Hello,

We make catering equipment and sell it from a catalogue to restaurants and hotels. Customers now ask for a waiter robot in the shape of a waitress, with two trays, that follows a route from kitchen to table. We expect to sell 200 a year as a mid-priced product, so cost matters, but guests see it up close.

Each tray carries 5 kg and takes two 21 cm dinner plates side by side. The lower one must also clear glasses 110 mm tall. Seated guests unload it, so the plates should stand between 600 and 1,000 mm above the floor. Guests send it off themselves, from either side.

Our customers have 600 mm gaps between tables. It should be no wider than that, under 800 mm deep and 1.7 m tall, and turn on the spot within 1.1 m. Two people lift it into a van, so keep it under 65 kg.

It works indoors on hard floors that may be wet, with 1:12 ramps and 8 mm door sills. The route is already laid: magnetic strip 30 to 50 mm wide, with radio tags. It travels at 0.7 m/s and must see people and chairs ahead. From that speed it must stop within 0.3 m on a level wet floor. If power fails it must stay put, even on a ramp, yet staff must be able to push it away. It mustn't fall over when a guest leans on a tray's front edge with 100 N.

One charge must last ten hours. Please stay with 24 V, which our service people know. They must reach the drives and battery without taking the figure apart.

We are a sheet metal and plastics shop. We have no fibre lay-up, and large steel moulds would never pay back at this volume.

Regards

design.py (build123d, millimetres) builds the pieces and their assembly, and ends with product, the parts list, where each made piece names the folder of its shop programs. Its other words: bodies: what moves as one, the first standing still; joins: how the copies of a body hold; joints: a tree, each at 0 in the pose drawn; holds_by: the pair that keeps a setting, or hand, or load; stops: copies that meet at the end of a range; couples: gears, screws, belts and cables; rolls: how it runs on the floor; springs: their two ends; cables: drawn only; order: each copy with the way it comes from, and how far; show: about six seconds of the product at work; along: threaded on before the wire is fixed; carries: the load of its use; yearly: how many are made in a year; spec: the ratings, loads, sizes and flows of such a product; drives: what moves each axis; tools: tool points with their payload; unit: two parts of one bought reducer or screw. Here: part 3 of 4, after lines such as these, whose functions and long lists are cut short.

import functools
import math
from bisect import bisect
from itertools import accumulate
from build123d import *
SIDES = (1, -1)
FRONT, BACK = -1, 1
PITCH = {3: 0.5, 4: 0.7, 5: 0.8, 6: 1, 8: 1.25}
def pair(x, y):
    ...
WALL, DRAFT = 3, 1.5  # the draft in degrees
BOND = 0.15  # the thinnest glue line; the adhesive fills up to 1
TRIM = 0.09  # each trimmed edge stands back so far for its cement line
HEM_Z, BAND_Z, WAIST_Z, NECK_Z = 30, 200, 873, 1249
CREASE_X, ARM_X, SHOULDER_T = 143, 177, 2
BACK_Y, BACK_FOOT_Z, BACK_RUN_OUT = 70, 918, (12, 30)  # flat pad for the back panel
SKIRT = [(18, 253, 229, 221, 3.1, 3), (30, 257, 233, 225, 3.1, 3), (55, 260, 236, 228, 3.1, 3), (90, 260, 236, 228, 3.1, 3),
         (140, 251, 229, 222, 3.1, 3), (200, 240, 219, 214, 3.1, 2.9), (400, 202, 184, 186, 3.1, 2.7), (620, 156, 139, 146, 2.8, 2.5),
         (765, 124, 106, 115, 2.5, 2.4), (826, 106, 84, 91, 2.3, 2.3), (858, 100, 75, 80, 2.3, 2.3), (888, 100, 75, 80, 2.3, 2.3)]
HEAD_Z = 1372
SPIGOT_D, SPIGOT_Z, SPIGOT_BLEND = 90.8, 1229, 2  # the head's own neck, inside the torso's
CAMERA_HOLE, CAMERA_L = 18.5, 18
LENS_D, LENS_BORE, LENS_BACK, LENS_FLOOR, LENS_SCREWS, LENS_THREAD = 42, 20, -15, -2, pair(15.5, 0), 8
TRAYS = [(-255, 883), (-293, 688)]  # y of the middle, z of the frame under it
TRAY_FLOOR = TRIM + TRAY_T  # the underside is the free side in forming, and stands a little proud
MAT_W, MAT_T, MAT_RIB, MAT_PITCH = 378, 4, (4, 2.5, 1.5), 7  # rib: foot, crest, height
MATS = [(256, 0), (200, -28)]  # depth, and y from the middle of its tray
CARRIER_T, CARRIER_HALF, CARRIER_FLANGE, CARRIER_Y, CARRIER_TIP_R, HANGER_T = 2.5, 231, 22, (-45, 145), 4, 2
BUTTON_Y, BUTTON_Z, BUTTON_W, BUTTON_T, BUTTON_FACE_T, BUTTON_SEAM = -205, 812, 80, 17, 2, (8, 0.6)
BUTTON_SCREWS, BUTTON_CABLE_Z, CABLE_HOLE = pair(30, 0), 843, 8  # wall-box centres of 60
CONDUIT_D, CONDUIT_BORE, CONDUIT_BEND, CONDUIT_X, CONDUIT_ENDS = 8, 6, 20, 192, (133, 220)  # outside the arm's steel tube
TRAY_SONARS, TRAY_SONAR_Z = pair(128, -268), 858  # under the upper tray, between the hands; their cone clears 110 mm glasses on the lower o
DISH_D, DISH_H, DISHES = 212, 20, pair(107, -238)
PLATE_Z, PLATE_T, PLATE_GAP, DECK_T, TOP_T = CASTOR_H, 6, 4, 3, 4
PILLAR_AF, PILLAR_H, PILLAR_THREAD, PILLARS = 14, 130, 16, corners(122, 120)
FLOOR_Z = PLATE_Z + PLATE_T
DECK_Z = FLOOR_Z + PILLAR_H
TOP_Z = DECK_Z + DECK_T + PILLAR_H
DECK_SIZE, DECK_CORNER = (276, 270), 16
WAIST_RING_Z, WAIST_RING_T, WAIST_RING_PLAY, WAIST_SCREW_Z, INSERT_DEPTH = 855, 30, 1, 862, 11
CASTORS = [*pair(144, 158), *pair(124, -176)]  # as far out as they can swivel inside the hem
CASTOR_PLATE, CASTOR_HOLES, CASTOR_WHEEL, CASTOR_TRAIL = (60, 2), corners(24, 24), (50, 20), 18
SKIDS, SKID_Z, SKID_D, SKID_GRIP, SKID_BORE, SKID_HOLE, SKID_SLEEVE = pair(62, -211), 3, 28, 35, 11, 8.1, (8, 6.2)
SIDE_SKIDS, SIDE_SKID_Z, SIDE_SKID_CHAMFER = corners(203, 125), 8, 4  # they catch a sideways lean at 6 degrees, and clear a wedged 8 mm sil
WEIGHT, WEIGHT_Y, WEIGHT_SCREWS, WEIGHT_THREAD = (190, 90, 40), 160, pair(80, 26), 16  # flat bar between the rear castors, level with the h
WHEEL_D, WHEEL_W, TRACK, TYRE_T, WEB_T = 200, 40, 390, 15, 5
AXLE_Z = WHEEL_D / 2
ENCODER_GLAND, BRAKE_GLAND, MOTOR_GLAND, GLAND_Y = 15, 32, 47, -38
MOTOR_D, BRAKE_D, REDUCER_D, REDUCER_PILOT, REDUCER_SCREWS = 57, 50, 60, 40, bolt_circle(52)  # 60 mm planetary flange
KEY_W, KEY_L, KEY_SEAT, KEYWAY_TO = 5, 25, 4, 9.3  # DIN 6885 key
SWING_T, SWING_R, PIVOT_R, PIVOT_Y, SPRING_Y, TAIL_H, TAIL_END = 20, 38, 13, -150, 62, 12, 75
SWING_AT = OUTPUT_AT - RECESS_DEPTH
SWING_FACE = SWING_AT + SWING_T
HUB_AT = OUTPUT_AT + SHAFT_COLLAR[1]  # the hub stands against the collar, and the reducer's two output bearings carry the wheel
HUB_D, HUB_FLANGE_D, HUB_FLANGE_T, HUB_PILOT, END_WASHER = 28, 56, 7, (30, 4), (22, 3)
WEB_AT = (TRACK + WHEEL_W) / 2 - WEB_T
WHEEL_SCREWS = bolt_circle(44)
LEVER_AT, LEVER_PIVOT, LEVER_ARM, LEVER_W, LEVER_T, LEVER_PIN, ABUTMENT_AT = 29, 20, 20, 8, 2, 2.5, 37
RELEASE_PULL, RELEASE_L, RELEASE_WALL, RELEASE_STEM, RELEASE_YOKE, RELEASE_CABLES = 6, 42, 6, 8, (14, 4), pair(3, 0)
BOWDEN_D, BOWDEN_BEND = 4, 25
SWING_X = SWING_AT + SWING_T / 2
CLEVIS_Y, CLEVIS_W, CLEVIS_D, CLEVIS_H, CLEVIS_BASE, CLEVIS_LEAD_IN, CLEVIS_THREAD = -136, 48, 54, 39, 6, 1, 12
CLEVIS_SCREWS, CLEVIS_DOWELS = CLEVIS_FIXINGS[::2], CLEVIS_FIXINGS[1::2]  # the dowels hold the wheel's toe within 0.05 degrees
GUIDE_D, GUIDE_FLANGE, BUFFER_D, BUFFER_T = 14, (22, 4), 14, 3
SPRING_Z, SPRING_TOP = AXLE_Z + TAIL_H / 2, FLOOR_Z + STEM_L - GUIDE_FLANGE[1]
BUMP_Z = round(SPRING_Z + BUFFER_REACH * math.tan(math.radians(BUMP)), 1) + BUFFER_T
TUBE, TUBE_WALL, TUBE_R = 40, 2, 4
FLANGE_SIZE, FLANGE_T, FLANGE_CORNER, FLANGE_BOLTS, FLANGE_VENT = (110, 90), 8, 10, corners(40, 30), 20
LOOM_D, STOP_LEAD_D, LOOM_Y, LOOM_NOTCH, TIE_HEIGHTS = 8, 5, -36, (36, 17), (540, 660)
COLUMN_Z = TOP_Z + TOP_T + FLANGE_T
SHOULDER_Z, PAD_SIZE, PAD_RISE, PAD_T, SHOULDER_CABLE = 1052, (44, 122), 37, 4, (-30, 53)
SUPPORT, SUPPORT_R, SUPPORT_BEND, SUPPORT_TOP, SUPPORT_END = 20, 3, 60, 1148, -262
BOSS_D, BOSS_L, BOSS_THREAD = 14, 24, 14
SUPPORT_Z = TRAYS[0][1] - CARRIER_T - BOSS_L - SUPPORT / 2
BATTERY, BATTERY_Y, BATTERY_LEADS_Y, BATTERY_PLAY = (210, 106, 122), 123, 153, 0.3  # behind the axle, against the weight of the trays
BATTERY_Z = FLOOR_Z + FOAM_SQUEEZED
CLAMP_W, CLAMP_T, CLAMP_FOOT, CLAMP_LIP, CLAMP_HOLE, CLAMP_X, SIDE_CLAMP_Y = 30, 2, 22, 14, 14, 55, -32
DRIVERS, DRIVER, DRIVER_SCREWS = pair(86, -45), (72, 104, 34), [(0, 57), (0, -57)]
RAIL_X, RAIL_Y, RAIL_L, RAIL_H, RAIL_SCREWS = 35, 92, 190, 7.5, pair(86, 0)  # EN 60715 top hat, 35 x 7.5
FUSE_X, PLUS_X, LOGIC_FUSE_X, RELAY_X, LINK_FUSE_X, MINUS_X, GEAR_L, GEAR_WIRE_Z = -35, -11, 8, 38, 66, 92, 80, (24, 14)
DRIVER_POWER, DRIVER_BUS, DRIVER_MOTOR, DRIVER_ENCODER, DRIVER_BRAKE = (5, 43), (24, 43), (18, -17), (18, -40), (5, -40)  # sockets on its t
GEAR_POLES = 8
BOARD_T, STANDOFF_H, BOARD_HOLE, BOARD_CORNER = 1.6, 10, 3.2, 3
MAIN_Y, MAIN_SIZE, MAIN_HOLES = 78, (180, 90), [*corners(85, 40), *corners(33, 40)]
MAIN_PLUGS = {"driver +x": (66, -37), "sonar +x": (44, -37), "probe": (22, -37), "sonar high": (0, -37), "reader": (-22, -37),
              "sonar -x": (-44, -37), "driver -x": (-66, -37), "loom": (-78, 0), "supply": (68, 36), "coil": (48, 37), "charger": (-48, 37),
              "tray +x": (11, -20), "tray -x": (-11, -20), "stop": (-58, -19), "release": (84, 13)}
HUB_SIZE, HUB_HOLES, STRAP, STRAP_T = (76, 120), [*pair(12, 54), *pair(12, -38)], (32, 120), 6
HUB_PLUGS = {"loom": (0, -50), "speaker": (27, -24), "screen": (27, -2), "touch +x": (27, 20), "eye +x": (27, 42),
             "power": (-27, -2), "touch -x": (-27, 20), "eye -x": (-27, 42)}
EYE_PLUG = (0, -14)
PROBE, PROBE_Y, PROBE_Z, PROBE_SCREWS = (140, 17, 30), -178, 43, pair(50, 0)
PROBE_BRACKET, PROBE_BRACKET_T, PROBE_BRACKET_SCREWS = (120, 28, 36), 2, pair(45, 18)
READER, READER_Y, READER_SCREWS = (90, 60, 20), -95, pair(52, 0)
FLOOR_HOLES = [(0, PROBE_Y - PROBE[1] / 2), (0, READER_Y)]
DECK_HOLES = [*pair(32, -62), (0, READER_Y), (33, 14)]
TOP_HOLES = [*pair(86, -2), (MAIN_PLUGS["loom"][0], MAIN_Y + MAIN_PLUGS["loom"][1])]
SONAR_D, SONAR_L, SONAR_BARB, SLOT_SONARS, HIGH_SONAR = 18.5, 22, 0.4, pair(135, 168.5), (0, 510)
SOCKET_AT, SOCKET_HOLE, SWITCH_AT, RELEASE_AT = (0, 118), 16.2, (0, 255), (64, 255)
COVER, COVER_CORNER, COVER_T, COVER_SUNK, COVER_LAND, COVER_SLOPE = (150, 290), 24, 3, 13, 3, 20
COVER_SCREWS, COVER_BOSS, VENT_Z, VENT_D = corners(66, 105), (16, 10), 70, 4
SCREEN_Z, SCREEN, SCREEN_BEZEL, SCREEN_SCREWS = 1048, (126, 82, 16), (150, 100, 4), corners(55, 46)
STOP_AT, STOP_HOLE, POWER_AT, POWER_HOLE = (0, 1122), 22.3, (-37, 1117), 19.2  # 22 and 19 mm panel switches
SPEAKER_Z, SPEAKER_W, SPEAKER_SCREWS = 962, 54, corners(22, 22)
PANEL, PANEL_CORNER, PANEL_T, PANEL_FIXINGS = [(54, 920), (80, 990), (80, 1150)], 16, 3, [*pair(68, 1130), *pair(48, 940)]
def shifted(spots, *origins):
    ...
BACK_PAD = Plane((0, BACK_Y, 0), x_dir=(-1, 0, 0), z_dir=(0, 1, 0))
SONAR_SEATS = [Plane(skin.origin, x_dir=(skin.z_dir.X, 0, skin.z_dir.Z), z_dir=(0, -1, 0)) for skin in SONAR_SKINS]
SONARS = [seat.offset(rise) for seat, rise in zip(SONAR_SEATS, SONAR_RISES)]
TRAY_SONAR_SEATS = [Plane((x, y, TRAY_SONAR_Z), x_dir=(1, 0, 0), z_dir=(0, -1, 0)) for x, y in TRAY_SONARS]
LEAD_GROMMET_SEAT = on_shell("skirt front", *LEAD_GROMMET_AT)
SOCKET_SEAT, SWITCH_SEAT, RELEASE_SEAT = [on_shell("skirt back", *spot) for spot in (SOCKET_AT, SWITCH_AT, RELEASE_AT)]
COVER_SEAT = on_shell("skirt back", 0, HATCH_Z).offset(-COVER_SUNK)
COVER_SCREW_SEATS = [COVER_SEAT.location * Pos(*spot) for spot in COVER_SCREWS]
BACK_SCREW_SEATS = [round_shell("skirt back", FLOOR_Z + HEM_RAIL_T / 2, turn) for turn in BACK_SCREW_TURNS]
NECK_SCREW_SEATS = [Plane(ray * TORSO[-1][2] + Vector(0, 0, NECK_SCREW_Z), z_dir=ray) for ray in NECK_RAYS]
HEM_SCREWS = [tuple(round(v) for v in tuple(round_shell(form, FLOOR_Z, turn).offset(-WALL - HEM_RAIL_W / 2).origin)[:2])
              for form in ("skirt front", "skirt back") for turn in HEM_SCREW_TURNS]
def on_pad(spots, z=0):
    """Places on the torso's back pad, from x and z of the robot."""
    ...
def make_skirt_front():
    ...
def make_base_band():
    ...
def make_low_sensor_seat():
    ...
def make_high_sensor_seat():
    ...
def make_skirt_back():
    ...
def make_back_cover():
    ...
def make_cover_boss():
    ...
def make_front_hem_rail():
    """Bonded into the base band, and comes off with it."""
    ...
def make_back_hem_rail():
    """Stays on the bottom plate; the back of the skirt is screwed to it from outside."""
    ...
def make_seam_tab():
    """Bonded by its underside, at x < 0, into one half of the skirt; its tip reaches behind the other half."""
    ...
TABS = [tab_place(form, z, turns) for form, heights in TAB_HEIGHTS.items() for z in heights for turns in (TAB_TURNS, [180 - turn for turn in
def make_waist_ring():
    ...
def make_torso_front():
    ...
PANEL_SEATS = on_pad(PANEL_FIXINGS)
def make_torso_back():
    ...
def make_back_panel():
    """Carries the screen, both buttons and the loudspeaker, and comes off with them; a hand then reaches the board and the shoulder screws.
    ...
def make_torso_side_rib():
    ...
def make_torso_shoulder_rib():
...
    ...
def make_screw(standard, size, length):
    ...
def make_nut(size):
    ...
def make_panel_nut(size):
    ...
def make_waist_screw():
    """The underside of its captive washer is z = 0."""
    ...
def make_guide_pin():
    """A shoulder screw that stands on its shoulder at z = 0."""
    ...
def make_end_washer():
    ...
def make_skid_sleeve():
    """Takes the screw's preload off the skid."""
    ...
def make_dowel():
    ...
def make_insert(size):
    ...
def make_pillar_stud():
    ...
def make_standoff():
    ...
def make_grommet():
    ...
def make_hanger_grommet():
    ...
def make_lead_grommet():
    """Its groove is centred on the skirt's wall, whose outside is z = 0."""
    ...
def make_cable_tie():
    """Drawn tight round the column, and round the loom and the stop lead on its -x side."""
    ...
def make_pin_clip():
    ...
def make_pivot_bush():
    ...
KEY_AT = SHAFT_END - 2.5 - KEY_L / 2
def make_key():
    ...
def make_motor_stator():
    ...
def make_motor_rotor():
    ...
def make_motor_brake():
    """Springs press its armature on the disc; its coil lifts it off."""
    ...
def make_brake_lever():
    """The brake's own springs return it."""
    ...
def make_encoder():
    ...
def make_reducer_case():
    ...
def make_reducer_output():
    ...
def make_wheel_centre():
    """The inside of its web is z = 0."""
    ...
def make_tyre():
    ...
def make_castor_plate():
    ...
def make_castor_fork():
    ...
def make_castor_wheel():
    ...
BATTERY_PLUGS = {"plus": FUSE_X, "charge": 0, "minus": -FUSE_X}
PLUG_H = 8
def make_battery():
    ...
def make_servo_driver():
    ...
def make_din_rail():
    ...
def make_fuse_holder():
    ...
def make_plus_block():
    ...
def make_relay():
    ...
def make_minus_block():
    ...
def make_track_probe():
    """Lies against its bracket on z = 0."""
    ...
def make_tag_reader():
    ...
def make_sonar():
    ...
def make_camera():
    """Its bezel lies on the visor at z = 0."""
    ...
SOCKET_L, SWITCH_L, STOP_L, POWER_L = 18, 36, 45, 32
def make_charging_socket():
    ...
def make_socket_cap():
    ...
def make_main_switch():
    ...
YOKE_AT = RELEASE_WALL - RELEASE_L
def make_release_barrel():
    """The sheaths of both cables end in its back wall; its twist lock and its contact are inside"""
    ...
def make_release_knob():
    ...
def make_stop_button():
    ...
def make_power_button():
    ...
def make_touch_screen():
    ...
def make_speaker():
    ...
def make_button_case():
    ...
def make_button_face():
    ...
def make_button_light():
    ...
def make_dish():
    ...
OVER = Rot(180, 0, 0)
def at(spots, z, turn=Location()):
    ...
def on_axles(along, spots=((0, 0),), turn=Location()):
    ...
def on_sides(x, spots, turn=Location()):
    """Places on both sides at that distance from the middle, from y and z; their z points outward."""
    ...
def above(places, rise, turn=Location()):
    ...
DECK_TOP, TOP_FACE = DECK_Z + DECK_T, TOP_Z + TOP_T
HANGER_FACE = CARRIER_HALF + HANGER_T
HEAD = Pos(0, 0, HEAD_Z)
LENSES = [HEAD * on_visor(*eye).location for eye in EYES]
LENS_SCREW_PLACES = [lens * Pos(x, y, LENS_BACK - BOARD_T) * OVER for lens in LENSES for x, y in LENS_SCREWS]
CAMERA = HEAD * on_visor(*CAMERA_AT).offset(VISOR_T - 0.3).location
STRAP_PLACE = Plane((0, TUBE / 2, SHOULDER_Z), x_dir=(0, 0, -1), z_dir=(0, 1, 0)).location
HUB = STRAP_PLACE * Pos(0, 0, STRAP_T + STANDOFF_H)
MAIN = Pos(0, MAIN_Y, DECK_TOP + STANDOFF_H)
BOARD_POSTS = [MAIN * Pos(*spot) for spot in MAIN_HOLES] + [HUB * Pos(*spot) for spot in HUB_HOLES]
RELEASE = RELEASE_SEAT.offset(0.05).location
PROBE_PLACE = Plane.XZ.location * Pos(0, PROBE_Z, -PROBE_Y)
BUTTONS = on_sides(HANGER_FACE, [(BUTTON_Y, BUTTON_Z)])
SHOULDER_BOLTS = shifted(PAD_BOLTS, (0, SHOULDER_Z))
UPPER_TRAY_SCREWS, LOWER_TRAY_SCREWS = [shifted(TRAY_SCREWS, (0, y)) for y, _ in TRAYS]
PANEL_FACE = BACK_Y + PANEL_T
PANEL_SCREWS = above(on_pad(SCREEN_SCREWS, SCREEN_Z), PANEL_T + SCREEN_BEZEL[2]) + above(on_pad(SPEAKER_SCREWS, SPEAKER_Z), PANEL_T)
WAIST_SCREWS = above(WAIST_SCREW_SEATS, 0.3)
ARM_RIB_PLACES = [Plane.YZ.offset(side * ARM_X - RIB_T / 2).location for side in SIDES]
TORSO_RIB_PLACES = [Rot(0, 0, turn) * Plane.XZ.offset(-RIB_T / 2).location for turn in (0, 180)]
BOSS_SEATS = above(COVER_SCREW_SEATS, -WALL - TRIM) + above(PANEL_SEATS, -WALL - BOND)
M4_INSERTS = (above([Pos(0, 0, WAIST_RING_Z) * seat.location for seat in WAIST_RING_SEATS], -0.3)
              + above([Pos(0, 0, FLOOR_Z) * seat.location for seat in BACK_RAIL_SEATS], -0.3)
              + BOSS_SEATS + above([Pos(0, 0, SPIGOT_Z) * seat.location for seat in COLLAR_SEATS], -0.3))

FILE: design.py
# name: standard, size, length, places. Those in tapped metal are set with thread locker; the others have lock nuts or inserts.
SCREWS = {
    "Castor screw": ("ISO7380", 6, 8, at(CASTOR_SCREWS, PLATE_Z - CASTOR_PLATE[1], OVER)),
    "Skid screw": ("ISO4762", 6, 40, at(SKIDS + SIDE_SKIDS, PLATE_Z - SKID_GRIP, OVER)),
    "Weight screw": ("ISO4762", 8, 20, at(WEIGHT_BOLTS, FLOOR_Z)),
    "Clevis screw": ("ISO7380", 6, 16, at(shifted(CLEVIS_SCREWS, *CLEVISES), PLATE_Z, OVER)),
    "Pillar screw": ("ISO7380", 8, 16, at(PILLARS, PLATE_Z, OVER) + at(PILLARS, TOP_FACE)),
    "Bracket screw": ("ISO7380", 5, 8, at(CLAMP_SCREWS, FLOOR_Z + CLAMP_T) + at(BOTTOM_THREADS[5][len(CLAMPS):], PLATE_Z - PROBE_BRACKET_T, OVER)),
    "Probe screw": ("ISO7380", 4, 25, [PROBE_PLACE * Pos(x, y, PROBE[1]) for x, y in PROBE_SCREWS]),
    "Unit screw": ("ISO7380", 4, 8, at(BOTTOM_THREADS[4], PLATE_Z - 3, OVER) + at(DECK_THREADS[4], DECK_TOP + 3)),
    "Rail screw": ("ISO7380", 4, 6, at(TOP_THREADS[4], TOP_FACE + 1)),
    "Reducer screw": ("ISO4762", 5, 16, on_axles(SWING_FACE, REDUCER_SCREWS)),
    "Hub screw": ("ISO4762", 5, 30, on_axles(HUB_AT + HUB_END + END_WASHER[1])),
    "Wheel screw": ("ISO7380", 6, 12, on_axles(WEB_AT + WEB_T, WHEEL_SCREWS)),
    "Board screw": ("ISO7380", 3, 6, above(BOARD_POSTS, BOARD_T)),
    "Column bolt": ("ISO4762", 8, 25, at(FLANGE_BOLTS, COLUMN_Z)),
    "Hem screw": ("ISO7380", 5, 12, at(HEM_SCREWS, PLATE_Z, OVER)),
    "Waist bolt": ("ISO4762", 8, 16, at(FLANGE_BOLTS, WAIST_Z - FLANGE_T, OVER)),
    "Shoulder screw": ("ISO4762", 5, 16, on_sides(CREASE_X - PAD_T, SHOULDER_BOLTS, OVER)),
    "Panel screw": ("ISO7380", 3, 12, PANEL_SCREWS),
    "Shell screw": ("ISO7380", 4, 12, above(BACK_SCREW_SEATS, 0.04) + above(COVER_SCREW_SEATS, COVER_T) + above(PANEL_SEATS, PANEL_T) + above(NECK_SCREW_SEATS, 0.04)),
    "Eye screw": ("ISO7380", 3, 8, LENS_SCREW_PLACES),
    "Hand screw": ("ISO7380", 5, 16, at(UPPER_TRAY_SCREWS, TRAYS[0][1] + TRAY_FLOOR)),
    "Tray screw": ("ISO7380", 5, 12, at(LOWER_TRAY_SCREWS, TRAYS[1][1] + TRAY_FLOOR)),
    "Hanger screw": ("ISO7380", 4, 10, on_sides(HANGER_FACE, HANGER_SCREWS)),
    "Button screw": ("ISO7380", 4, 8, on_sides(CARRIER_HALF, shifted(BUTTON_SCREWS, (BUTTON_Y, BUTTON_Z)), OVER)),
}


def screws(name):
    *sizes, places = SCREWS[name]
    return placed(make_screw(*sizes), places)


def placed(piece, places):
    return [place * piece for place in places]


if __name__ == "__main__":
    assembly = Compound(children=[
        Pos(0, 0, PLATE_Z) * make_bottom_plate(),  # Bottom plate-1
        Pos(0, 0, DECK_Z) * make_middle_deck(),  # Middle deck-1
        Pos(0, 0, TOP_Z) * make_top_plate(),  # Top plate-1
        *placed(make_pillar(), at(PILLARS, FLOOR_Z) + at(PILLARS, DECK_TOP)),  # Pillar
        *placed(make_pillar_stud(), at(PILLARS, DECK_Z + DECK_T / 2 + 15)),  # Pillar stud
        *placed(make_grommet(), at(FLOOR_HOLES, FLOOR_Z) + at(DECK_HOLES, DECK_TOP) + at(TOP_HOLES, TOP_FACE)),  # Grommet
        *placed(make_castor_plate(), at(CASTORS, 0)),  # Castor plate
        *placed(make_castor_fork(), at(CASTORS, 0)),  # Castor fork
        *placed(make_castor_wheel(), at(shifted(CASTORS, (0, CASTOR_TRAIL)), CASTOR_WHEEL[0] / 2, Rot(0, 90, 0))),  # Castor wheel
        *placed(make_skid(), at(SKIDS, PLATE_Z)),  # Skid
        *placed(make_side_skid(), at(SIDE_SKIDS, PLATE_Z)),  # Side skid
        *placed(make_skid_sleeve(), at(SKIDS + SIDE_SKIDS, PLATE_Z - SKID_GRIP)),  # Skid sleeve
        Pos(0, WEIGHT_Y, PLATE_Z) * make_counterweight(),  # Counterweight-1

        *placed(make_dowel(), at(DOWELS, PLATE_Z)),  # Clevis dowel
        *placed(make_clevis(), at(CLEVISES, FLOOR_Z)),  # Clevis
        *placed(make_pivot_pin(), on_axles(SWING_X + CLEVIS_W / 2, [(0, PIVOT_Y)])),  # Pivot pin
        *placed(make_pin_clip(), on_sides(SWING_X + CLEVIS_W / 2 + PIN_GROOVE_AT + 0.02, [(PIVOT_Y, AXLE_Z)], Rot(0, 0, -90))),  # Pin clip
        *placed(make_swing_arm(), on_axles(SWING_FACE, turn=Rot(0, 180, 0))),  # Swing arm
        *placed(make_pivot_bush(), on_axles(SWING_FACE, [(0, PIVOT_Y)]) + on_axles(SWING_AT, [(0, PIVOT_Y)], OVER)),  # Pivot bush
        *placed(make_motor_stator(), on_axles(0)),  # Motor stator
        *placed(make_motor_rotor(), on_axles(0)),  # Motor rotor
        *placed(make_motor_brake(), on_axles(0)),  # Motor brake
        *placed(make_brake_lever(), on_axles(0)),  # Brake lever
        *placed(make_encoder(), on_axles(0)),  # Encoder
        *placed(make_reducer_case(), on_axles(0)),  # Reducer case
        *placed(make_reducer_output(), on_axles(0)),  # Reducer output
        *placed(make_key(), on_axles(KEY_AT, [(KEY_SEAT, 0)])),  # Key
        *placed(make_wheel_hub(), on_axles(HUB_AT)),  # Wheel hub
        *placed(make_end_washer(), on_axles(HUB_AT + HUB_END)),  # End washer
        *placed(make_wheel_centre(), on_axles(WEB_AT)),  # Wheel centre
        *placed(make_tyre(), on_axles(WEB_AT)),  # Tyre
        *placed(make_spring(), at(GUIDES, SPRING_Z)),  # Spring
        *placed(make_guide_pin(), at(GUIDES, FLOOR_Z)),  # Guide pin
        *placed(make_spring_guide(), at(GUIDES, SPRING_TOP)),  # Spring guide
        *placed(make_buffer(), at(GUIDES, BUMP_Z - BUFFER_T) + at(GUIDES, FLOOR_Z)),  # Buffer
        *placed(make_battery_pad(), at(pair(CLAMP_X, BATTERY_Y), FLOOR_Z)),  # Battery pad
        Pos(0, BATTERY_Y, BATTERY_Z) * make_battery(),  # Battery-1
        *placed(make_battery_clamp(), CLAMPS),  # Battery clamp
        Pos(0, PROBE_Y, PLATE_Z) * make_probe_bracket(),  # Probe bracket-1
        PROBE_PLACE * make_track_probe(),  # Track probe-1
        *placed(make_nut(4), above(SCREWS["Probe screw"][3], -PROBE[1] - PROBE_BRACKET_T, OVER)),  # Probe nut
        Pos(0, READER_Y, PLATE_Z) * make_tag_reader(),  # Tag reader-1
        *placed(make_servo_driver(), at(DRIVERS, DECK_TOP)),  # Servo driver
        *placed(make_standoff(), above(BOARD_POSTS, -STANDOFF_H)),  # Standoff
        MAIN * make_main_board(),  # Main board-1
        Pos(RAIL_X, RAIL_Y, TOP_FACE) * make_din_rail(),  # DIN rail-1
        Pos(FUSE_X, RAIL_Y, TOP_FACE) * make_fuse_holder(),  # Fuse-1
        Pos(PLUS_X, RAIL_Y, TOP_FACE) * make_plus_block(),  # Plus block-1
        Pos(LOGIC_FUSE_X, RAIL_Y, TOP_FACE) * make_fuse_holder(),  # Logic fuse-1
        Pos(RELAY_X, RAIL_Y, TOP_FACE) * make_relay(),  # Stop relay-1
        Pos(LINK_FUSE_X, RAIL_Y, TOP_FACE) * make_fuse_holder(),  # Link fuse-1
        Pos(MINUS_X, RAIL_Y, TOP_FACE) * make_minus_block(),  # Minus block-1
        *placed(make_column_flange(), [Pos(0, 0, TOP_FACE), Pos(0, 0, WAIST_Z - FLANGE_T)]),  # Column flange
        Pos(0, 0, COLUMN_Z) * make_lower_column(),  # Lower column-1
        *placed(make_nut(8), at(FLANGE_BOLTS, TOP_Z, OVER)),  # Column nut
        *placed(make_cable_tie(), [Pos(0, 0, z) for z in TIE_HEIGHTS]),  # Cable tie
        Pos(0, 0, FLOOR_Z) * make_front_hem_rail(),  # Front hem rail-1
        Pos(0, 0, FLOOR_Z) * make_back_hem_rail(),  # Back hem rail-1
        *placed(make_insert(5), at(HEM_SCREWS, FLOOR_Z, OVER)),  # Hem insert
        Pos(0, 0, WAIST_RING_Z) * make_waist_ring(),  # Waist ring-1
        Location() * make_skirt_front(),  # Skirt front-1
        Location() * make_skirt_back(),  # Skirt back-1
        Location() * make_base_band(),  # Base band-1
        *placed(make_seam_tab(), TABS),  # Seam tab
        *placed(make_low_sensor_seat(), above(SONAR_SEATS[:2], 0)),  # Low sensor seat
        SONAR_SEATS[2].location * make_high_sensor_seat(),  # High sensor seat-1
        *placed(make_sonar(), above(SONARS, 0)),  # Ultrasonic sensor
        *placed(make_sonar(), above(TRAY_SONAR_SEATS, 0)),  # Tray sensor
        LEAD_GROMMET_SEAT.location * make_lead_grommet(),  # Lead grommet-1
        SOCKET_SEAT.offset(0.05).location * make_charging_socket(),  # Charging socket-1
        SOCKET_SEAT.offset(0.05).location * make_socket_cap(),  # Socket cap-1
        SOCKET_SEAT.offset(-WALL - 0.05).location * OVER * make_panel_nut(16),  # Socket nut-1
        SWITCH_SEAT.offset(0.05).location * make_main_switch(),  # Main switch-1
        SWITCH_SEAT.offset(-WALL - BOND).location * OVER * make_panel_nut(22),  # Switch nut-1
        RELEASE * make_release_barrel(),  # Release barrel-1
        RELEASE * make_release_knob(),  # Release knob-1
        RELEASE_SEAT.offset(-WALL - BOND).location * OVER * make_panel_nut(22),  # Switch nut-2
        COVER_SEAT.location * make_back_cover(),  # Back cover-1
        *placed(make_cover_boss(), above(BOSS_SEATS, -COVER_BOSS[1])),  # Cover boss
        *placed(make_insert(4), M4_INSERTS),  # Shell insert
        Pos(0, 0, WAIST_Z) * make_torso_flange(),  # Torso flange-1
        Pos(0, 0, UPPER_COLUMN_Z) * make_upper_column(),  # Upper column-1
        Pos(-SHOULDER_BAR_L / 2, 0, SHOULDER_Z) * Rot(0, 90, 0) * make_shoulder_bar(),  # Shoulder bar-1
        *placed(make_shoulder_pad(), on_sides(CREASE_X - PAD_T, [(0, SHOULDER_Z)])),  # Shoulder pad
        STRAP_PLACE * make_board_strap(),  # Board strap-1
        HUB * make_torso_board(),  # Torso board-1
        *placed(make_forearm_support(), at(pair(ARM_X, 0), SUPPORT_TOP)),  # Forearm support
        *placed(make_weld_boss(), on_sides(CREASE_X + BOSS_L, SHOULDER_BOLTS, OVER) + at(UPPER_TRAY_SCREWS, SUPPORT_Z + SUPPORT / 2)),  # Weld boss
        *placed(make_shoulder_plate(), [Plane.YZ.location * Pos(0, SHOULDER_Z, x) for x in (CREASE_X, -CREASE_X - SHOULDER_T)]),  # Shoulder plate
        *placed(make_arm_plate(), [Plane.YZ.location * Pos(0, SHOULDER_Z, x) for x in (ARM_ROOT_X - SHOULDER_T, -ARM_ROOT_X)]),  # Arm plate
        *placed(make_arm_back_rib(), ARM_RIB_PLACES),  # Arm back rib
        *placed(make_arm_front_rib(), ARM_RIB_PLACES),  # Arm front rib
        Location() * make_conduit(1),  # Left conduit-1
        Location() * make_conduit(-1),  # Right conduit-1
        Pos(ARM_X, 0, 0) * make_left_arm_outer(),  # Left arm outer-1
        Pos(ARM_X, 0, 0) * make_left_arm_inner(),  # Left arm inner-1
        Pos(-ARM_X, 0, 0) * make_right_arm_outer(),  # Right arm outer-1
        Pos(-ARM_X, 0, 0) * make_right_arm_inner(),  # Right arm inner-1
        Location() * make_torso_front(),  # Torso front-1
        Location() * make_torso_back(),  # Torso back-1
        *placed(make_torso_side_rib(), TORSO_RIB_PLACES),  # Torso side rib
        *placed(make_torso_shoulder_rib(), TORSO_RIB_PLACES),  # Torso shoulder rib
        BACK_PAD.location * make_back_panel(),  # Back panel-1
        on_pad([(0, SCREEN_Z)])[0] * Pos(0, 0, PANEL_T) * make_touch_screen(),  # Touch screen-1
        *placed(make_nut(3), above(on_pad(SCREEN_SCREWS, SCREEN_Z), 0, OVER)),  # Screen nut
        on_pad([(0, SPEAKER_Z)])[0] * make_speaker(),  # Loudspeaker-1
        *placed(make_nut(3), above(on_pad(SPEAKER_SCREWS, SPEAKER_Z), -2, OVER)),  # Speaker nut
        on_pad([STOP_AT])[0] * Pos(0, 0, PANEL_T) * make_stop_button(),  # Stop button-1
        on_pad([STOP_AT])[0] * OVER * make_panel_nut(22),  # Switch nut-3
        on_pad([POWER_AT])[0] * Pos(0, 0, PANEL_T) * make_power_button(),  # Power button-1
        on_pad([POWER_AT])[0] * OVER * make_panel_nut(19),  # Power nut-1
        Pos(0, 0, SPIGOT_Z) * make_neck_collar(),  # Neck collar-1
        HEAD * make_head_front(),  # Head front-1
        HEAD * make_head_back(),  # Head back-1
        HEAD * TORSO_RIB_PLACES[0] * make_head_rib(),  # Head rib-1
        HEAD * make_visor(),  # Visor-1
        CAMERA * make_camera(),  # Camera-1
        *placed(make_eye_lens(), LENSES),  # Eye lens
        *placed(make_eye_board(), above(LENSES, LENS_BACK - BOARD_T)),  # Eye board
        Location() * make_scarf(),  # Scarf-1
        *placed(make_tray_frame(), [Pos(0, *TRAYS[0]), Pos(0, *TRAYS[1]) * Pos(0, 0, -CARRIER_T) * Rot(0, 180, 0)]),  # Tray frame
        *placed(make_sensor_bracket(), at(TRAY_SONARS, TRAYS[0][1] - CARRIER_T)),  # Sensor bracket
        *placed(make_tray(), [Pos(0, y, z + TRIM) for y, z in TRAYS]),  # Tray
        *placed(make_nut(5), at(LOWER_TRAY_SCREWS, TRAYS[1][1] - CARRIER_T, OVER)),  # Tray nut
        Pos(0, *TRAYS[0]) * Pos(0, MATS[0][1], TRAY_FLOOR) * make_upper_mat(),  # Upper mat-1
        Pos(0, *TRAYS[1]) * Pos(0, MATS[1][1], TRAY_FLOOR) * make_lower_mat(),  # Lower mat-1
        *placed(make_hanger(), [Plane.YZ.offset(x).location for x in (CARRIER_HALF, -HANGER_FACE)]),  # Hanger
        *placed(make_nut(4), on_sides(CARRIER_HALF - CARRIER_T, HANGER_SCREWS, OVER)),  # Hanger nut
        *placed(make_hanger_grommet(), on_sides(CARRIER_HALF, [(BUTTON_Y, BUTTON_CABLE_Z)], OVER)),  # Hanger grommet
        *placed(make_button_case(), BUTTONS),  # Button case
        *placed(make_button_face(), BUTTONS),  # Button face
        *placed(make_button_light(), BUTTONS),  # Button light
        *placed(make_dish(), at(DISHES, TRAYS[0][1] + TRAY_FLOOR + MAT_T + MAT_RIB[2])),  # Dish
        *screws("Castor screw"),  # Castor screw
        *screws("Clevis screw"),  # Clevis screw
        *screws("Pillar screw"),  # Pillar screw
        *screws("Bracket screw"),  # Bracket screw
        *screws("Probe screw"),  # Probe screw
        *screws("Unit screw"),  # Unit screw
        *screws("Rail screw"),  # Rail screw
        *screws("Reducer screw"),  # Reducer screw
        *screws("Hub screw"),  # Hub screw
        *screws("Wheel screw"),  # Wheel screw
        *screws("Skid screw"),  # Skid screw
        *screws("Weight screw"),  # Weight screw
        *screws("Board screw"),  # Board screw
        *screws("Column bolt"),  # Column bolt
        *screws("Hem screw"),  # Hem screw
        *screws("Waist bolt"),  # Waist bolt
        *screws("Shoulder screw"),  # Shoulder screw
        *screws("Panel screw"),  # Panel screw
        *placed(make_waist_screw(), WAIST_SCREWS),  # Waist screw
        *screws("Shell screw"),  # Shell screw
        *screws("Eye screw"),  # Eye screw
        *screws("Hand screw"),  # Hand screw
        *screws("Tray screw"),  # Tray screw
        *screws("Hanger screw"),  # Hanger screw
        *screws("Button screw"),  # Button screw
    ])


# The product

def made(material, finish, *names):
    return {name: {"folder": name.lower().replace(" ", "_"), "material": material, "finish": finish} for name in names}


def bought(name, finish, material, grams, **more):
    return {"bought": name, "finish": finish, "material": material, "grams": grams, **more}


def thread(male, d, start, end, spots=((0, 0),), pitch=None):
    return [{"male": male, "d": d, "pitch": pitch or PITCH[d], "from": [x, y, start], "to": [x, y, end]} for x, y in spots]


def copies(name, *numbers):
    return [f"{name}-{n}" for n in numbers]


def run(name, first, last):
    return copies(name, *range(first, last + 1))


def put(names, way=None, travel=40, **more):
    step = {"put": [names] if isinstance(names, str) else names, **more}
    return {**step, "from": list(way), "travel": travel} if way else step


def axis_of(place, sign=1):
    return tuple(Plane(place).z_dir * sign)


def along_axes(name, places, first=1, sign=1, travel=20):
    """Each copy comes in along its own z."""
    return [put(f"{name}-{n}", axis_of(place, sign), travel) for n, place in enumerate(places, first)]


def drive_in(name, first=1, last=None):
    _, _, length, places = SCREWS[name]
    return along_axes(name, places[first - 1:last], first, travel=length + 4)


def group(name, steps, way, travel):
    return [{"group": name, "steps": steps}, put(f"@{name}", way, travel)]


def cable(d, finish, *corners, start=(), end="base", bends=()):
    """A lead along straight runs, rounded at each corner to 3.4 diameters; bends are other radii for the last corners. start and end name the bodies of its first points and its last."""
    points = [Vector(corner) for corner in corners]
    ways = [(b - a).normalized() for a, b in zip(points, points[1:])]
    through = [(points[0], ways[0])]
    for corner, before, after, radius in zip(points[1:], ways, ways[1:], [*[3.4 * d] * (len(points) - 2 - len(bends)), *bends]):
        reach = max(radius * math.tan(math.radians(before.get_angle(after)) / 2), d)
        through += [(corner - before * reach, before), (corner + after * reach, after)]
    through.append((points[-1], ways[-1]))
    bodies = [*start, *["base"] * (len(through) - len(start) - 1), end]
    return {"d": d, "finish": finish,
            "through": [[body, [round(v, 2) for v in point], [round(v, 3) for v in way]] for body, (point, way) in zip(bodies, through)]}


def twin(apart, *corners):
    """Two cores of 0.35 mm2 side by side."""
    return [cable(1.6, finish, *[Vector(corner) + Vector(apart) * side / 2 for corner in corners]) for finish, side in zip((RED, BLACK), SIDES)]


def from_plug(board, spot, lift):
    """From a plug on a board straight away from it."""
    return [(board * Pos(*spot, BOARD_T + z)).position for z in (0, lift)]


def to_main(plug, z):
    return from_plug(MAIN, MAIN_PLUGS[plug], z - MAIN.position.Z - BOARD_T)[::-1]


def from_hub(plug, lift=13):
    return from_plug(HUB, HUB_PLUGS[plug], lift)


def from_gear(x, end, out=16, level=0):
    """From a wire entry of the switchgear on the rail, at its front or back end."""
    return [Vector(x, RAIL_Y + end * (GEAR_L / 2 + reach), TOP_FACE + GEAR_WIRE_Z[level]) for reach in (-1, out)]


def to_driver(side, socket, z, inward=1):
    x, y = side * (DRIVERS[0][0] - inward * socket[0]), DRIVERS[0][1] + socket[1]
    return [Vector(x, y, z), Vector(x, y, DECK_TOP + DRIVER[2])]


def from_battery(plug, z):
    return [Vector(BATTERY_PLUGS[plug], BATTERY_LEADS_Y, height) for height in (BATTERY_Z + BATTERY[2] + PLUG_H, z)]


def behind(seat, length, out=13):
    return [seat.offset(-reach).origin for reach in (length, length + out)]


def level(point, z):
    return Vector(point.X, point.Y, z)


RED, BLACK, GREY = "red plastic", "black plastic", "grey plastic"
WIRE_Z, PLUS_OVER_Z, MINUS_OVER_Z = TOP_FACE + GEAR_WIRE_Z[0], TOP_FACE + 54, TOP_FACE + 62
LOW_RUN_Z, MID_RUN_Z, HIGH_RUN_Z = DECK_TOP + 58, DECK_TOP + 70, DECK_TOP + 84
FRONT_OF_DECKS = -DECK_SIZE[1] / 2 - 15
RELAY_POLES, BLOCK_POLES = [(x - GEAR_POLES, x + GEAR_POLES) for x in (RELAY_X, MINUS_X)]


def power_leads():
    plus_across, minus_across, fused = from_gear(RELAY_POLES[0], FRONT, 22), from_gear(BLOCK_POLES[0], FRONT), from_gear(FUSE_X, FRONT)
    logic_plus, logic_minus, coil = from_gear(LOGIC_FUSE_X, BACK, 14, 1), from_gear(BLOCK_POLES[1], BACK, 14), from_gear(RELAY_POLES[1], BACK, 14)
    supply, socket, pole, beside_rail = to_main("supply", LOW_RUN_Z), behind(SOCKET_SEAT, SOCKET_L, 16), Vector(2.5, 0, 0), RAIL_X - RAIL_L / 2 - 5
    switch_in, switch_out = [[point + pole * 2 * side for point in behind(SWITCH_SEAT, SWITCH_L, 14)] for side in (-1, 1)]
    switch_y, switched, charger = switch_in[1].Y, from_gear(PLUS_X, BACK, level=1)[0], to_main("charger", LOW_RUN_Z)
    link, interlock, barrel = from_gear(LINK_FUSE_X, BACK, 9), to_main("release", RELEASE_AT[1] - 5), (RELEASE * Pos(-10, 0, -30)).position
    return [
        cable(3.4, RED, *from_battery("plus", WIRE_Z), from_gear(FUSE_X, BACK)[0]),
        cable(3.4, RED, *fused, (beside_rail, fused[1].Y, WIRE_Z), (beside_rail, switch_y, WIRE_Z), (beside_rail, switch_y, switch_in[1].Z), *switch_in[::-1]),
        cable(3.4, RED, *switch_out, level(switch_out[1], MID_RUN_Z), (PLUS_X, switch_y, TOP_Z - 15), (PLUS_X, switch_y, switched.Z), switched),
        cable(3.4, BLACK, *from_battery("minus", LOW_RUN_Z - 30), (BLOCK_POLES[0], BATTERY_LEADS_Y, HIGH_RUN_Z), (BLOCK_POLES[0], BATTERY_LEADS_Y, WIRE_Z), from_gear(BLOCK_POLES[0], BACK)[0]),
        cable(2.4, RED, *from_gear(PLUS_X, FRONT, 12), *from_gear(LOGIC_FUSE_X, FRONT, 12)[::-1]),
        cable(3.4, RED, *from_gear(PLUS_X, BACK), *from_gear(RELAY_POLES[0], BACK)[::-1]),
        cable(3.4, RED, *from_gear(RELAY_POLES[1], FRONT), *to_driver(1, DRIVER_POWER, WIRE_Z)),
        cable(3.4, BLACK, *from_gear(BLOCK_POLES[1], FRONT, 22), *to_driver(1, DRIVER_POWER, WIRE_Z, -1)),
        cable(3.4, RED, *plus_across, level(plus_across[1], PLUS_OVER_Z), (-60, plus_across[1].Y, PLUS_OVER_Z), *to_driver(-1, DRIVER_POWER, PLUS_OVER_Z, -1)),
        cable(3.4, BLACK, *minus_across, level(minus_across[1], MINUS_OVER_Z), (-55, minus_across[1].Y, MINUS_OVER_Z), *to_driver(-1, DRIVER_POWER, MINUS_OVER_Z)),
        cable(2.4, RED, *logic_plus, level(logic_plus[1], LOW_RUN_Z), *[point - pole for point in supply]),
        cable(2.4, BLACK, *logic_minus, level(logic_minus[1], LOW_RUN_Z), *[point + pole for point in supply]),
        cable(3, GREY, *coil, level(coil[1], MID_RUN_Z), *[point - pole / 2 for point in to_main("coil", MID_RUN_Z)]),
        cable(3.4, RED, *from_gear(RELAY_POLES[0], FRONT, 14, 1), *from_gear(LINK_FUSE_X, FRONT, 14, 1)[::-1]),
        cable(1.6, RED, *link, level(link[1], HIGH_RUN_Z), *[point + pole for point in to_main("coil", HIGH_RUN_Z)]),
        cable(3, GREY, *interlock[::-1], (interlock[0].X, barrel.Y, barrel.Z), barrel),
        cable(4, BLACK, *socket, level(socket[1], DECK_TOP + 20), *from_battery("charge", DECK_TOP + 20)[::-1]),
        cable(2.4, GREY, *[point - pole * 2 for point in socket], (charger[0].X, socket[1].Y, LOW_RUN_Z), *charger)]


def from_gearmotor(side, name, d, finish, gland_x, aside, socket, z):
    """From a gland forward in a bow, which gives the suspension its slack, then up through the middle deck to the driver."""
    x, y = side * (DECK_HOLES[0][0] + aside[0]), DECK_HOLES[0][1] + aside[1]
    bow = [(side * gland_x, GLAND_Y, AXLE_Z), (side * gland_x, GLAND_Y - 50, AXLE_Z), (side * gland_x, GLAND_Y - 50, AXLE_Z + 40)]
    return cable(d, finish, *bow, (x, y, DECK_Z - 25), (x, y, z), *to_driver(side, socket, z), start=[f"{name} swing arm"])


def release_cable(side, name):
    """From the brake's lever along the motor, in a bow that follows the suspension, up through the middle deck and back to the knob."""
    (x, y), lever_y, over_z, run_z = DECK_HOLES[3], LEVER_PIVOT + LEVER_ARM, AXLE_Z + 60, RELEASE_AT[1] - 10
    yoke = [(RELEASE * Pos(*RELEASE_CABLES[side > 0], z)).position for z in (YOKE_AT - 25, YOKE_AT)]
    x, bow_x = x + 3 * side, side * 95
    way = [(bow_x, lever_y, AXLE_Z), (bow_x, lever_y, over_z), (x, y, over_z), (x, y, run_z), (x, MAIN_Y - 24, run_z), (yoke[0].X, MAIN_Y + 20, run_z), yoke[0]]
    return cable(BOWDEN_D, BLACK, (side * (LEVER_AT + LEVER_T / 2), lever_y, AXLE_Z), *way, yoke[1],
                 start=[f"{name} brake lever", f"{name} swing arm"], end="release knob", bends=[BOWDEN_BEND] * len(way))


def tray_sonar_lead(side, plug):
    """Level under the tray to the grommet below the waist, then down inside the skirt and round the front of the decks."""
    outside, inside = [LEAD_GROMMET_SEAT.offset(reach).origin + Vector(2 * side, 0, 0) for reach in (25, -20)]
    x = plug[0].X
    return cable(3, BLACK, *behind(TRAY_SONAR_SEATS[side < 0], SONAR_L, 25), outside, inside, (x, inside.Y, TIE_HEIGHTS[1]),
                 (x, FRONT_OF_DECKS, TOP_FACE + 30), (x, FRONT_OF_DECKS, HIGH_RUN_Z), *plug)


def side_leads(side, name):
    sign, conduit = "+x" if side > 0 else "-x", conduit_corners(side)
    sonar, sonar_plug = behind(SONARS[side < 0], SONAR_L), to_main(f"sonar {sign}", HIGH_RUN_Z)
    eye = [(LENSES[side < 0] * Pos(*EYE_PLUG, LENS_BACK - BOARD_T - reach)).position for reach in (0, 30)]
    touch, eye_plug = from_hub(f"touch {sign}"), from_hub(f"eye {sign}", 17)
    (_, shoulder_y, shoulder_z), past_board = conduit[0], -HUB_SIZE[1] / 2 - 14 - 3 * side
    return [
        from_gearmotor(side, name, 5, BLACK, MOTOR_GLAND, (2, 4), DRIVER_MOTOR, LOW_RUN_Z),
        from_gearmotor(side, name, 4, GREY, ENCODER_GLAND, (-5, 0), DRIVER_ENCODER, MID_RUN_Z),
        from_gearmotor(side, name, 3, RED, BRAKE_GLAND, (0, -6), DRIVER_BRAKE, MID_RUN_Z + 7),
        cable(3.5, GREY, *to_driver(side, DRIVER_BUS, LOW_RUN_Z)[::-1], *to_main(f"driver {sign}", LOW_RUN_Z)),
        cable(3, BLACK, *sonar, level(sonar[1], HIGH_RUN_Z), (sonar_plug[0].X, sonar[1].Y, HIGH_RUN_Z), *sonar_plug),
        tray_sonar_lead(side, to_main(f"tray {sign}", HIGH_RUN_Z)), release_cable(side, name),
        cable(3.5, GREY, *touch, (side * 100, touch[1].Y, shoulder_z), (side * 100, shoulder_y, shoulder_z), *conduit[1:-1],
              (side * (HANGER_FACE + 3), BUTTON_Y, BUTTON_CABLE_Z), bends=[CONDUIT_BEND] * len(conduit[1:-1])),
        *twin((1.5, 0, 1.5), *eye_plug, (past_board, eye_plug[1].Y, SHOULDER_Z + TUBE), (past_board, TUBE / 2, SUPPORT_TOP),
              (side * 10, -8, SPIGOT_Z - 30), (side * 10, -8, HEAD_Z - 60), *eye[::-1])]

def middle_leads():
    sonar, probe_y, loom = behind(SONARS[2], SONAR_L), FLOOR_HOLES[0][1], to_main("loom", TOP_FACE + 90)[::-1]
    speaker, screen, power = [from_hub(plug) for plug in ("speaker", "screen", "power")]
    stop, stop_hole, stop_beside = to_main("stop", TOP_Z - 30)[::-1], (TOP_HOLES[1][0], TOP_HOLES[1][1] + 5.5), (-(TUBE + STOP_LEAD_D) / 2 - 0.2, -7.5)
    speaker_y, screen_y = BACK_Y - 17, PANEL_FACE - SCREEN[2] + 5
    under_screen, over_screen, beside_power = SCREEN_Z - SCREEN[1] / 2, SCREEN_Z + SCREEN[1] / 2, POWER_AT[0] - 25
    on_column, loom_plug = -(TUBE + LOOM_D) / 2 - 0.2, (HUB * Pos(*HUB_PLUGS["loom"], BOARD_T + 4.4)).position
    return [
        cable(4, BLACK, (0, probe_y, PROBE_Z + PROBE[2] / 2), (0, probe_y, AXLE_Z), (4, READER_Y, DECK_Z - 45), (4, READER_Y, LOW_RUN_Z), *to_main("probe", LOW_RUN_Z)),
        cable(4, BLACK, (-4, READER_Y, PLATE_Z), (-4, READER_Y, LOW_RUN_Z), *to_main("reader", LOW_RUN_Z)),
        cable(3, BLACK, *sonar, (0, FRONT_OF_DECKS, TOP_FACE + 30), (0, FRONT_OF_DECKS, HIGH_RUN_Z), *to_main("sonar high", HIGH_RUN_Z)),
        cable(LOOM_D, BLACK, *loom, (on_column, 0, TIE_HEIGHTS[0] - 40), (on_column, 0, TIE_HEIGHTS[1] + 40), (-30, -30, WAIST_Z - 110), (0, LOOM_Y, WAIST_Z - 50),
              (0, LOOM_Y, WAIST_Z + 35), (45, LOOM_Y, WAIST_Z + 85), loom_plug + (38, 0, -55), loom_plug + (38, 0, 0), loom_plug),
        *twin((2, 0, 2), *speaker, (34, speaker_y, under_screen - 20), (34, speaker_y, SPEAKER_Z), (16, speaker_y, SPEAKER_Z)),
        cable(3.5, GREY, *screen, level(screen[1], under_screen - 14), (-45, screen_y, under_screen - 14), (-45, screen_y, under_screen)),
        cable(3, BLACK, *behind(Plane(CAMERA), CAMERA_L, 40), (0, -16, HEAD_Z - 60), (0, -16, SPIGOT_Z - 30), (45, TUBE / 2, SUPPORT_TOP),
              (45, screen_y, over_screen + 25), (45, screen_y, over_screen)),
        cable(STOP_LEAD_D, RED, *stop, (*stop_hole, stop[1].Z), (*stop_hole, TOP_FACE + 22), (*stop_beside, TIE_HEIGHTS[0] - 50), (*stop_beside, TIE_HEIGHTS[1] + 30),
              (-34, LOOM_Y - 6, WAIST_Z - 110), (-11, LOOM_Y, WAIST_Z - 30), (-11, LOOM_Y, SHOULDER_Z), (STOP_AT[0], LOOM_Y, STOP_AT[1]),
              (STOP_AT[0], PANEL_FACE - STOP_L, STOP_AT[1])),
        cable(3.5, GREY, *power, (beside_power, power[1].Y, POWER_AT[1]), (beside_power, 12, POWER_AT[1]), (POWER_AT[0], 12, POWER_AT[1]),
              (POWER_AT[0], PANEL_FACE - POWER_L, POWER_AT[1]))]


X, Y, Z = Vector(1, 0, 0), Vector(0, 1, 0), Vector(0, 0, 1)
UNITS = [(1, 1, "left"), (2, -1, "right")]  # number of the copies, side, name
SWITCHGEAR = ["Fuse-1", "Plus block-1", "Logic fuse-1", "Stop relay-1", "Link fuse-1", "Minus block-1"]
GEARMOTOR_PARTS = ("Motor stator", "Motor rotor", "Motor brake", "Brake lever", "Encoder", "Reducer case", "Reducer output")


def four(name, n):
    return run(name, 4 * n - 3, 4 * n)


def drive_unit_steps(n, side, name):
    """The guide pin squeezes its own spring as it is driven into the bottom plate; a push of 30 N starts its thread."""
    out = X * side
    unit = [put(f"Swing arm-{n}"), put(f"Pivot bush-{n}", out), put(f"Pivot bush-{n + 2}", -out),
            *group(f"{name} gearmotor", [put([f"{part}-{n}" for part in GEARMOTOR_PARTS]), put(f"Key-{n}", -Z * side, 10)], -out, 60),
            *drive_in("Reducer screw", 4 * n - 3, 4 * n), put(f"Wheel hub-{n}", out), put(f"End washer-{n}", out), *drive_in("Hub screw", n, n)]
    return [put(f"Buffer-{n + 2}", Z), *group(f"{name} drive", unit, Z, 100), put(f"Pivot pin-{n}", out, 60), put(f"Pin clip-{n}", Z, 20), put(f"Spring-{n}", Z),
            *group(f"{name} guide", [put(f"Spring guide-{n}"), put(f"Buffer-{n}", -Z)], Z, 70), put(f"Guide pin-{n}", Z, 120)]


def wheel_steps(n, side, _):
    """With the skirt off, a wheel goes on and comes off sideways."""
    return [put([f"Wheel centre-{n}", f"Tyre-{n}"], X * side, 90), *drive_in("Wheel screw", 4 * n - 3, 4 * n)]


def hand_bosses(n):
    return copies("Weld boss", 4 + n, 6 + n)


def shoulder_bosses(n):
    return run("Weld boss", 2 * n - 1, 2 * n)


def arm_ribs(n):
    return [f"Arm back rib-{n}", f"Arm front rib-{n}"]


def arm_steps(n, side, name):
    out, halves = X * side, name.capitalize() + " arm"
    arm = [put(f"Forearm support-{n}"), put(shoulder_bosses(n), -out), put(hand_bosses(n), Z),
           put(f"{halves} inner-1", -out, 60), put(arm_ribs(n), out), put(f"{name.capitalize()} conduit-1", out, 100),
           put(f"{halves} outer-1", out, 60), put(f"Arm plate-{n}", -out)]
    return [put(f"Shoulder plate-{n}", out), *group(f"{name} arm", arm, out, 40), *drive_in("Shoulder screw", 2 * n - 1, 2 * n)]


def hanger_steps(n, side, name):
    hanger = [put(f"Hanger-{n}"), put(f"Hanger grommet-{n}", -X * side), put([f"Button {part}-{n}" for part in ("case", "face", "light")], X * side),
              *drive_in("Button screw", 2 * n - 1, 2 * n)]
    return [*group(f"{name} hanger", hanger, X * side, 30), *hanger_bolts(4 * n - 3, side)]


def hanger_bolts(first, side):
    return [*drive_in("Hanger screw", first, first + 1), put(run("Hanger nut", first, first + 1), -X * side, 7)]


CHASSIS_STEPS = [
    put("Bottom plate-1"), put(run("Grommet", 1, 2), Z), put("Tag reader-1", -Z), *drive_in("Unit screw", 1, 2),
    *group("probe", [put("Probe bracket-1"), put("Track probe-1", -Y), *drive_in("Probe screw"), put(run("Probe nut", 1, 2), Y, 10)], -Z, 40), *drive_in("Bracket screw", 7),
    put(run("Skid", 1, 2) + run("Side skid", 1, 4), -Z), put(run("Skid sleeve", 1, 6), -Z, 70), *drive_in("Skid screw"), put("Counterweight-1", -Z), *drive_in("Weight screw"),
    put(run("Clevis dowel", 1, 4), Z), put(run("Clevis", 1, 2), Z),
    *drive_in("Clevis screw"), *[step for unit in UNITS for step in drive_unit_steps(*unit)],
    put(run("Battery pad", 1, 2), Z), put("Battery-1", Z, 140), put(run("Battery clamp", 1, 6), Z, 140), *drive_in("Bracket screw", 1, 6),
    put(run("Pillar", 1, 4), Z), *drive_in("Pillar screw", 1, 4), put(run("Pillar stud", 1, 4), Z),
    *[put([f"Castor {part}-{n}" for part in ("plate", "fork", "wheel")], -Z) for n in range(1, 5)], *drive_in("Castor screw"),
    put("Middle deck-1", Z), put(run("Grommet", 3, 6), Z), put(run("Pillar", 5, 8), Z),
    put(run("Servo driver", 1, 2), Z), *drive_in("Unit screw", 3, 6), put(run("Standoff", 1, 8), Z), put("Main board-1", Z), *drive_in("Board screw", 1, 8),
    *group("top deck", [
        put("Top plate-1"), put(run("Grommet", 7, 9), Z),
        *group("lower frame", [put("Column flange-1"), put("Lower column-1", Z), put("Column flange-2", Z)], Z, 40),
        *drive_in("Column bolt"), put(run("Column nut", 1, 4), -Z), put("DIN rail-1", Z), *drive_in("Rail screw"),
        put(SWITCHGEAR, Z)], Z, 40),
    *drive_in("Pillar screw", 5, 8),
    *group("back rail", [put("Back hem rail-1"), put(run("Hem insert", 4, 6), -Z), *along_axes("Shell insert", M4_INSERTS[4:8], 5)], Y, 260),
    *drive_in("Hem screw", 4, 6), *[step for unit in UNITS for step in wheel_steps(*unit)]]
TORSO_RIB_COPIES = [*run("Torso side rib", 1, 2), *run("Torso shoulder rib", 1, 2)]
# Arms, torso and head are each bonded, filled, sanded and given their top coat as bare shells. Only then do the electrics go in.
TORSO_STEPS = [
    *group("torso", [
        put("Torso flange-1"), put("Upper column-1", Z), put("Shoulder bar-1", Z), put("Shoulder pad-1", X), put("Shoulder pad-2", -X), put("Board strap-1", Y),
        *[step for unit in UNITS for step in arm_steps(*unit)],
        *group("back of the torso", [put("Torso back-1"), put(run("Cover boss", 5, 8), -Y, 80), put(run("Shell insert", 13, 16), -Y, 80), put(TORSO_RIB_COPIES, -Y)], Y, 100),
        put("Torso front-1", -Y, 320), *group("waist ring", [put("Waist ring-1"), *along_axes("Shell insert", M4_INSERTS[:4])], -Z, 40),
        put(run("Standoff", 9, 12), Y, 60), put("Torso board-1", Y, 60), *drive_in("Board screw", 9, 12),
        *group("back panel", [put("Back panel-1"), put("Touch screen-1", Y), put("Loudspeaker-1", -Y), *drive_in("Panel screw"),
                              put(run("Screen nut", 1, 4) + run("Speaker nut", 1, 4), -Y), put(["Stop button-1", "Power button-1"], Y, 60),
                              put(["Switch nut-3", "Power nut-1"], -Y, 60)], Y, 60), *drive_in("Shell screw", 9, 12)], Z, 80),
    *[put(bolt, path=[[0, 0, -TUBE], [0, SKIRT[0][3], 0]]) for bolt in run("Waist bolt", 1, 4)], put(run("Cable tie", 1, 2), in_place="tied")]
HEAD_STEPS = [
    *group("head", [
        put("Neck collar-1"), *along_axes("Shell insert", M4_INSERTS[16:], 17), put("Head back-1", Y, 140), put("Head rib-1", -Y), put("Head front-1", -Y, 140),
        *group("face", [put("Visor-1"), *along_axes("Eye lens", LENSES, sign=-1), *along_axes("Eye board", LENSES, sign=-1), *drive_in("Eye screw"),
                        *along_axes("Camera", [CAMERA], travel=30)], -Y, 70)], Z, 40),
    *drive_in("Shell screw", 13, 15), put("Scarf-1", in_place="tied")]
UPPER_TRAY_STEPS = [
    *group("upper tray frame", [put("Tray frame-1"), put(run("Sensor bracket", 1, 2), -Z), put(run("Tray sensor", 1, 2), -Y)], -Y, 220),
    put("Tray-1", -Y, 330), *drive_in("Hand screw"), *[step for unit in UNITS for step in hanger_steps(*unit)]]
# Both halves of the skirt come off for service with the torso in place; for the front, the robot stands on blocks and the lower tray comes off first.
SKIRT_STEPS = [
    *group("front of the skirt", [
        put("Base band-1"), *group("front rail", [put("Front hem rail-1"), put(run("Hem insert", 1, 3), -Z)], Y, 260), put("Skirt front-1", Z),
        *along_axes("Seam tab", TABS[:4]), put([*run("Low sensor seat", 1, 2), "High sensor seat-1"], Y), put(run("Ultrasonic sensor", 1, 3), -Y),
        put("Lead grommet-1", LEAD_GROMMET_SEAT.z_dir, 20)], -Y, 560),
    *drive_in("Hem screw", 1, 3), *along_axes("Waist screw", WAIST_SCREWS[:2]),
    *group("back of the skirt", [
        put("Skirt back-1"), *along_axes("Seam tab", TABS[4:], 5), *along_axes("Cover boss", BOSS_SEATS[:4], sign=-1), *along_axes("Shell insert", BOSS_SEATS[:4], 9, -1),
        put("Charging socket-1", SOCKET_SEAT.z_dir), put("Socket nut-1", -SOCKET_SEAT.z_dir), put("Socket cap-1", SOCKET_SEAT.z_dir),
        put("Main switch-1", SWITCH_SEAT.z_dir, 50), put("Switch nut-1", -SWITCH_SEAT.z_dir),
        put(["Release barrel-1", "Release knob-1"], RELEASE_SEAT.z_dir, 60), put("Switch nut-2", -RELEASE_SEAT.z_dir, 50)], Y, 260),
    *drive_in("Shell screw", 1, 4), *along_axes("Waist screw", WAIST_SCREWS[2:], 3), put("Back cover-1", COVER_SEAT.z_dir), *drive_in("Shell screw", 5, 8)]
LOWER_TRAY_STEPS = [
    *group("lower tray", [put("Tray frame-2"), put("Tray-2", Z), *drive_in("Tray screw"), put(run("Tray nut", 1, 4), -Z)], -Y, 330),
    *hanger_bolts(3, 1), *hanger_bolts(7, -1), put(["Upper mat-1", "Lower mat-1"], Z, 30), put(run("Dish", 1, 2), Z, 30)]


def joined(how, first, *others):
    return [[first, other, how] for other in others]


def side_joins(n, name):
    outer, inner, conduit = [f"{name.capitalize()} {piece}-1" for piece in ("arm outer", "arm inner", "conduit")]
    return [*joined("press", f"Swing arm-{n}", *copies("Pivot bush", n, n + 2)), *joined("snap", f"Pivot pin-{n}", f"Pin clip-{n}"),
            *joined("glue", f"Spring guide-{n}", f"Buffer-{n}"), *joined("glue", "Bottom plate-1", f"Battery pad-{n}", f"Buffer-{n + 2}"),
            *joined("snap", f"Hanger-{n}", f"Hanger grommet-{n}"),
            *joined("weld", "Shoulder bar-1", f"Shoulder pad-{n}"), *joined("weld", f"Forearm support-{n}", *shoulder_bosses(n), *hand_bosses(n)),
            *joined("glue", outer, inner, *hand_bosses(n), *arm_ribs(n)), *joined("glue", inner, *arm_ribs(n)), *joined("glue", f"Arm plate-{n}", inner, *shoulder_bosses(n)),
            *joined("glue", conduit, outer, f"Arm plate-{n}"),
            *joined("weld", "Tray frame-1", f"Sensor bracket-{n}"), *joined("snap", f"Sensor bracket-{n}", f"Tray sensor-{n}"),
            *joined("glue", f"Shoulder plate-{n}", f"Shoulder pad-{n}", "Torso front-1", "Torso back-1"),
            *joined("glue", "Base band-1", f"Low sensor seat-{n}"), *joined("snap", f"Low sensor seat-{n}", f"Ultrasonic sensor-{n}"),
            *joined("glue", "Visor-1", f"Eye lens-{n}"), *joined("rests", f"Dish-{n}", "Upper mat-1")]


GEARMOTOR = ("brushless servo gearmotor 24 V 100 W 3000 rpm, planetary reducer 30:1 with a 14 mm shaft for 500 N radial, "
             "spring-applied brake 0.12 N m 3.5 W with hand release lever, Hall sensors and 1000-line encoder")
WHEEL, CASTOR = "drive wheel 200 x 40, polyurethane on aluminium", "plate castor 50 mm, ball-race swivel, 40 kg"
PULL_KNOB = "pull knob 22 mm with twist lock, for two Bowden cables, with a normally closed contact 24 V 1 A"
TOUCH = "lit capacitive touch button 5 V, surface box with screw terminals"
STAINLESS = ("Skid screw", "Panel screw", "Shell screw", "Hand screw", "Tray screw", "Hanger screw", "Button screw")
WHITE, STEEL, POWDER = "#f1eee4 paint", "mild steel S235", "dark grey paint"

product = {
    "name": "Two-tray waiter robot",
    "yearly": 200,
    "pieces": {
        **made("ABS", WHITE, "Skirt back", "Base band", "Back cover", "Torso front", "Torso back", "Head front", "Head back", "Shoulder plate",
               "Arm plate", "Back panel", "Left arm outer", "Left arm inner", "Right arm outer", "Right arm inner"),
        **made("ABS", "#b3141c paint", "Skirt front"),
        **made("ABS", "#ebe5d0 plastic", "Tray", "Front hem rail", "Back hem rail", "Waist ring", "Neck collar", "Cover boss", "Seam tab",
               "Head rib", "Torso side rib", "Torso shoulder rib", "Arm back rib", "Arm front rib", "Spring guide"),
        **made("PA12", BLACK, "Low sensor seat", "High sensor seat"),
        **made("acrylic", "#0b0b0e plastic", "Visor"),
        **made("acrylic", "#f4fbff plastic", "Eye lens"),
        **made("rubber", "black rubber", "Upper mat", "Lower mat", "Buffer"),
        **made("foam", "black foam", "Battery pad"),
        **made("stainless steel 304", "stainless steel", "Tray frame", "Hanger", "Probe bracket", "Sensor bracket"),
        **made(STEEL, POWDER, "Bottom plate", "Middle deck", "Top plate", "Column flange", "Lower column", "Torso flange", "Upper column",
               "Shoulder bar", "Shoulder pad", "Board strap", "Forearm support", "Weld boss", "Counterweight"),
        **made(STEEL, "zinc steel", "Battery clamp"),
        **made("free-cutting steel 11SMnPb30", "zinc steel", "Pillar"),
        **made("steel C45", "blackened steel", "Wheel hub", "Pivot pin"),
        **made("aluminium 6061-T6", "aluminium", "Swing arm", "Clevis"),
        **made("acetal (POM)", BLACK, "Skid", "Side skid"),
        **made("spring steel", "blackened steel", "Spring"),
        **made("FR4", "green plastic", "Main board", "Torso board", "Eye board"),
        "Motor stator": bought(GEARMOTOR, "black paint", "steel", 780),
        "Motor rotor": bought(GEARMOTOR, "steel", "steel", 210),
        "Motor brake": bought(GEARMOTOR, "steel", "steel", 160),
        "Brake lever": bought(GEARMOTOR, "zinc steel", "steel", 4),
        "Encoder": bought(GEARMOTOR, BLACK, "ABS", 50),
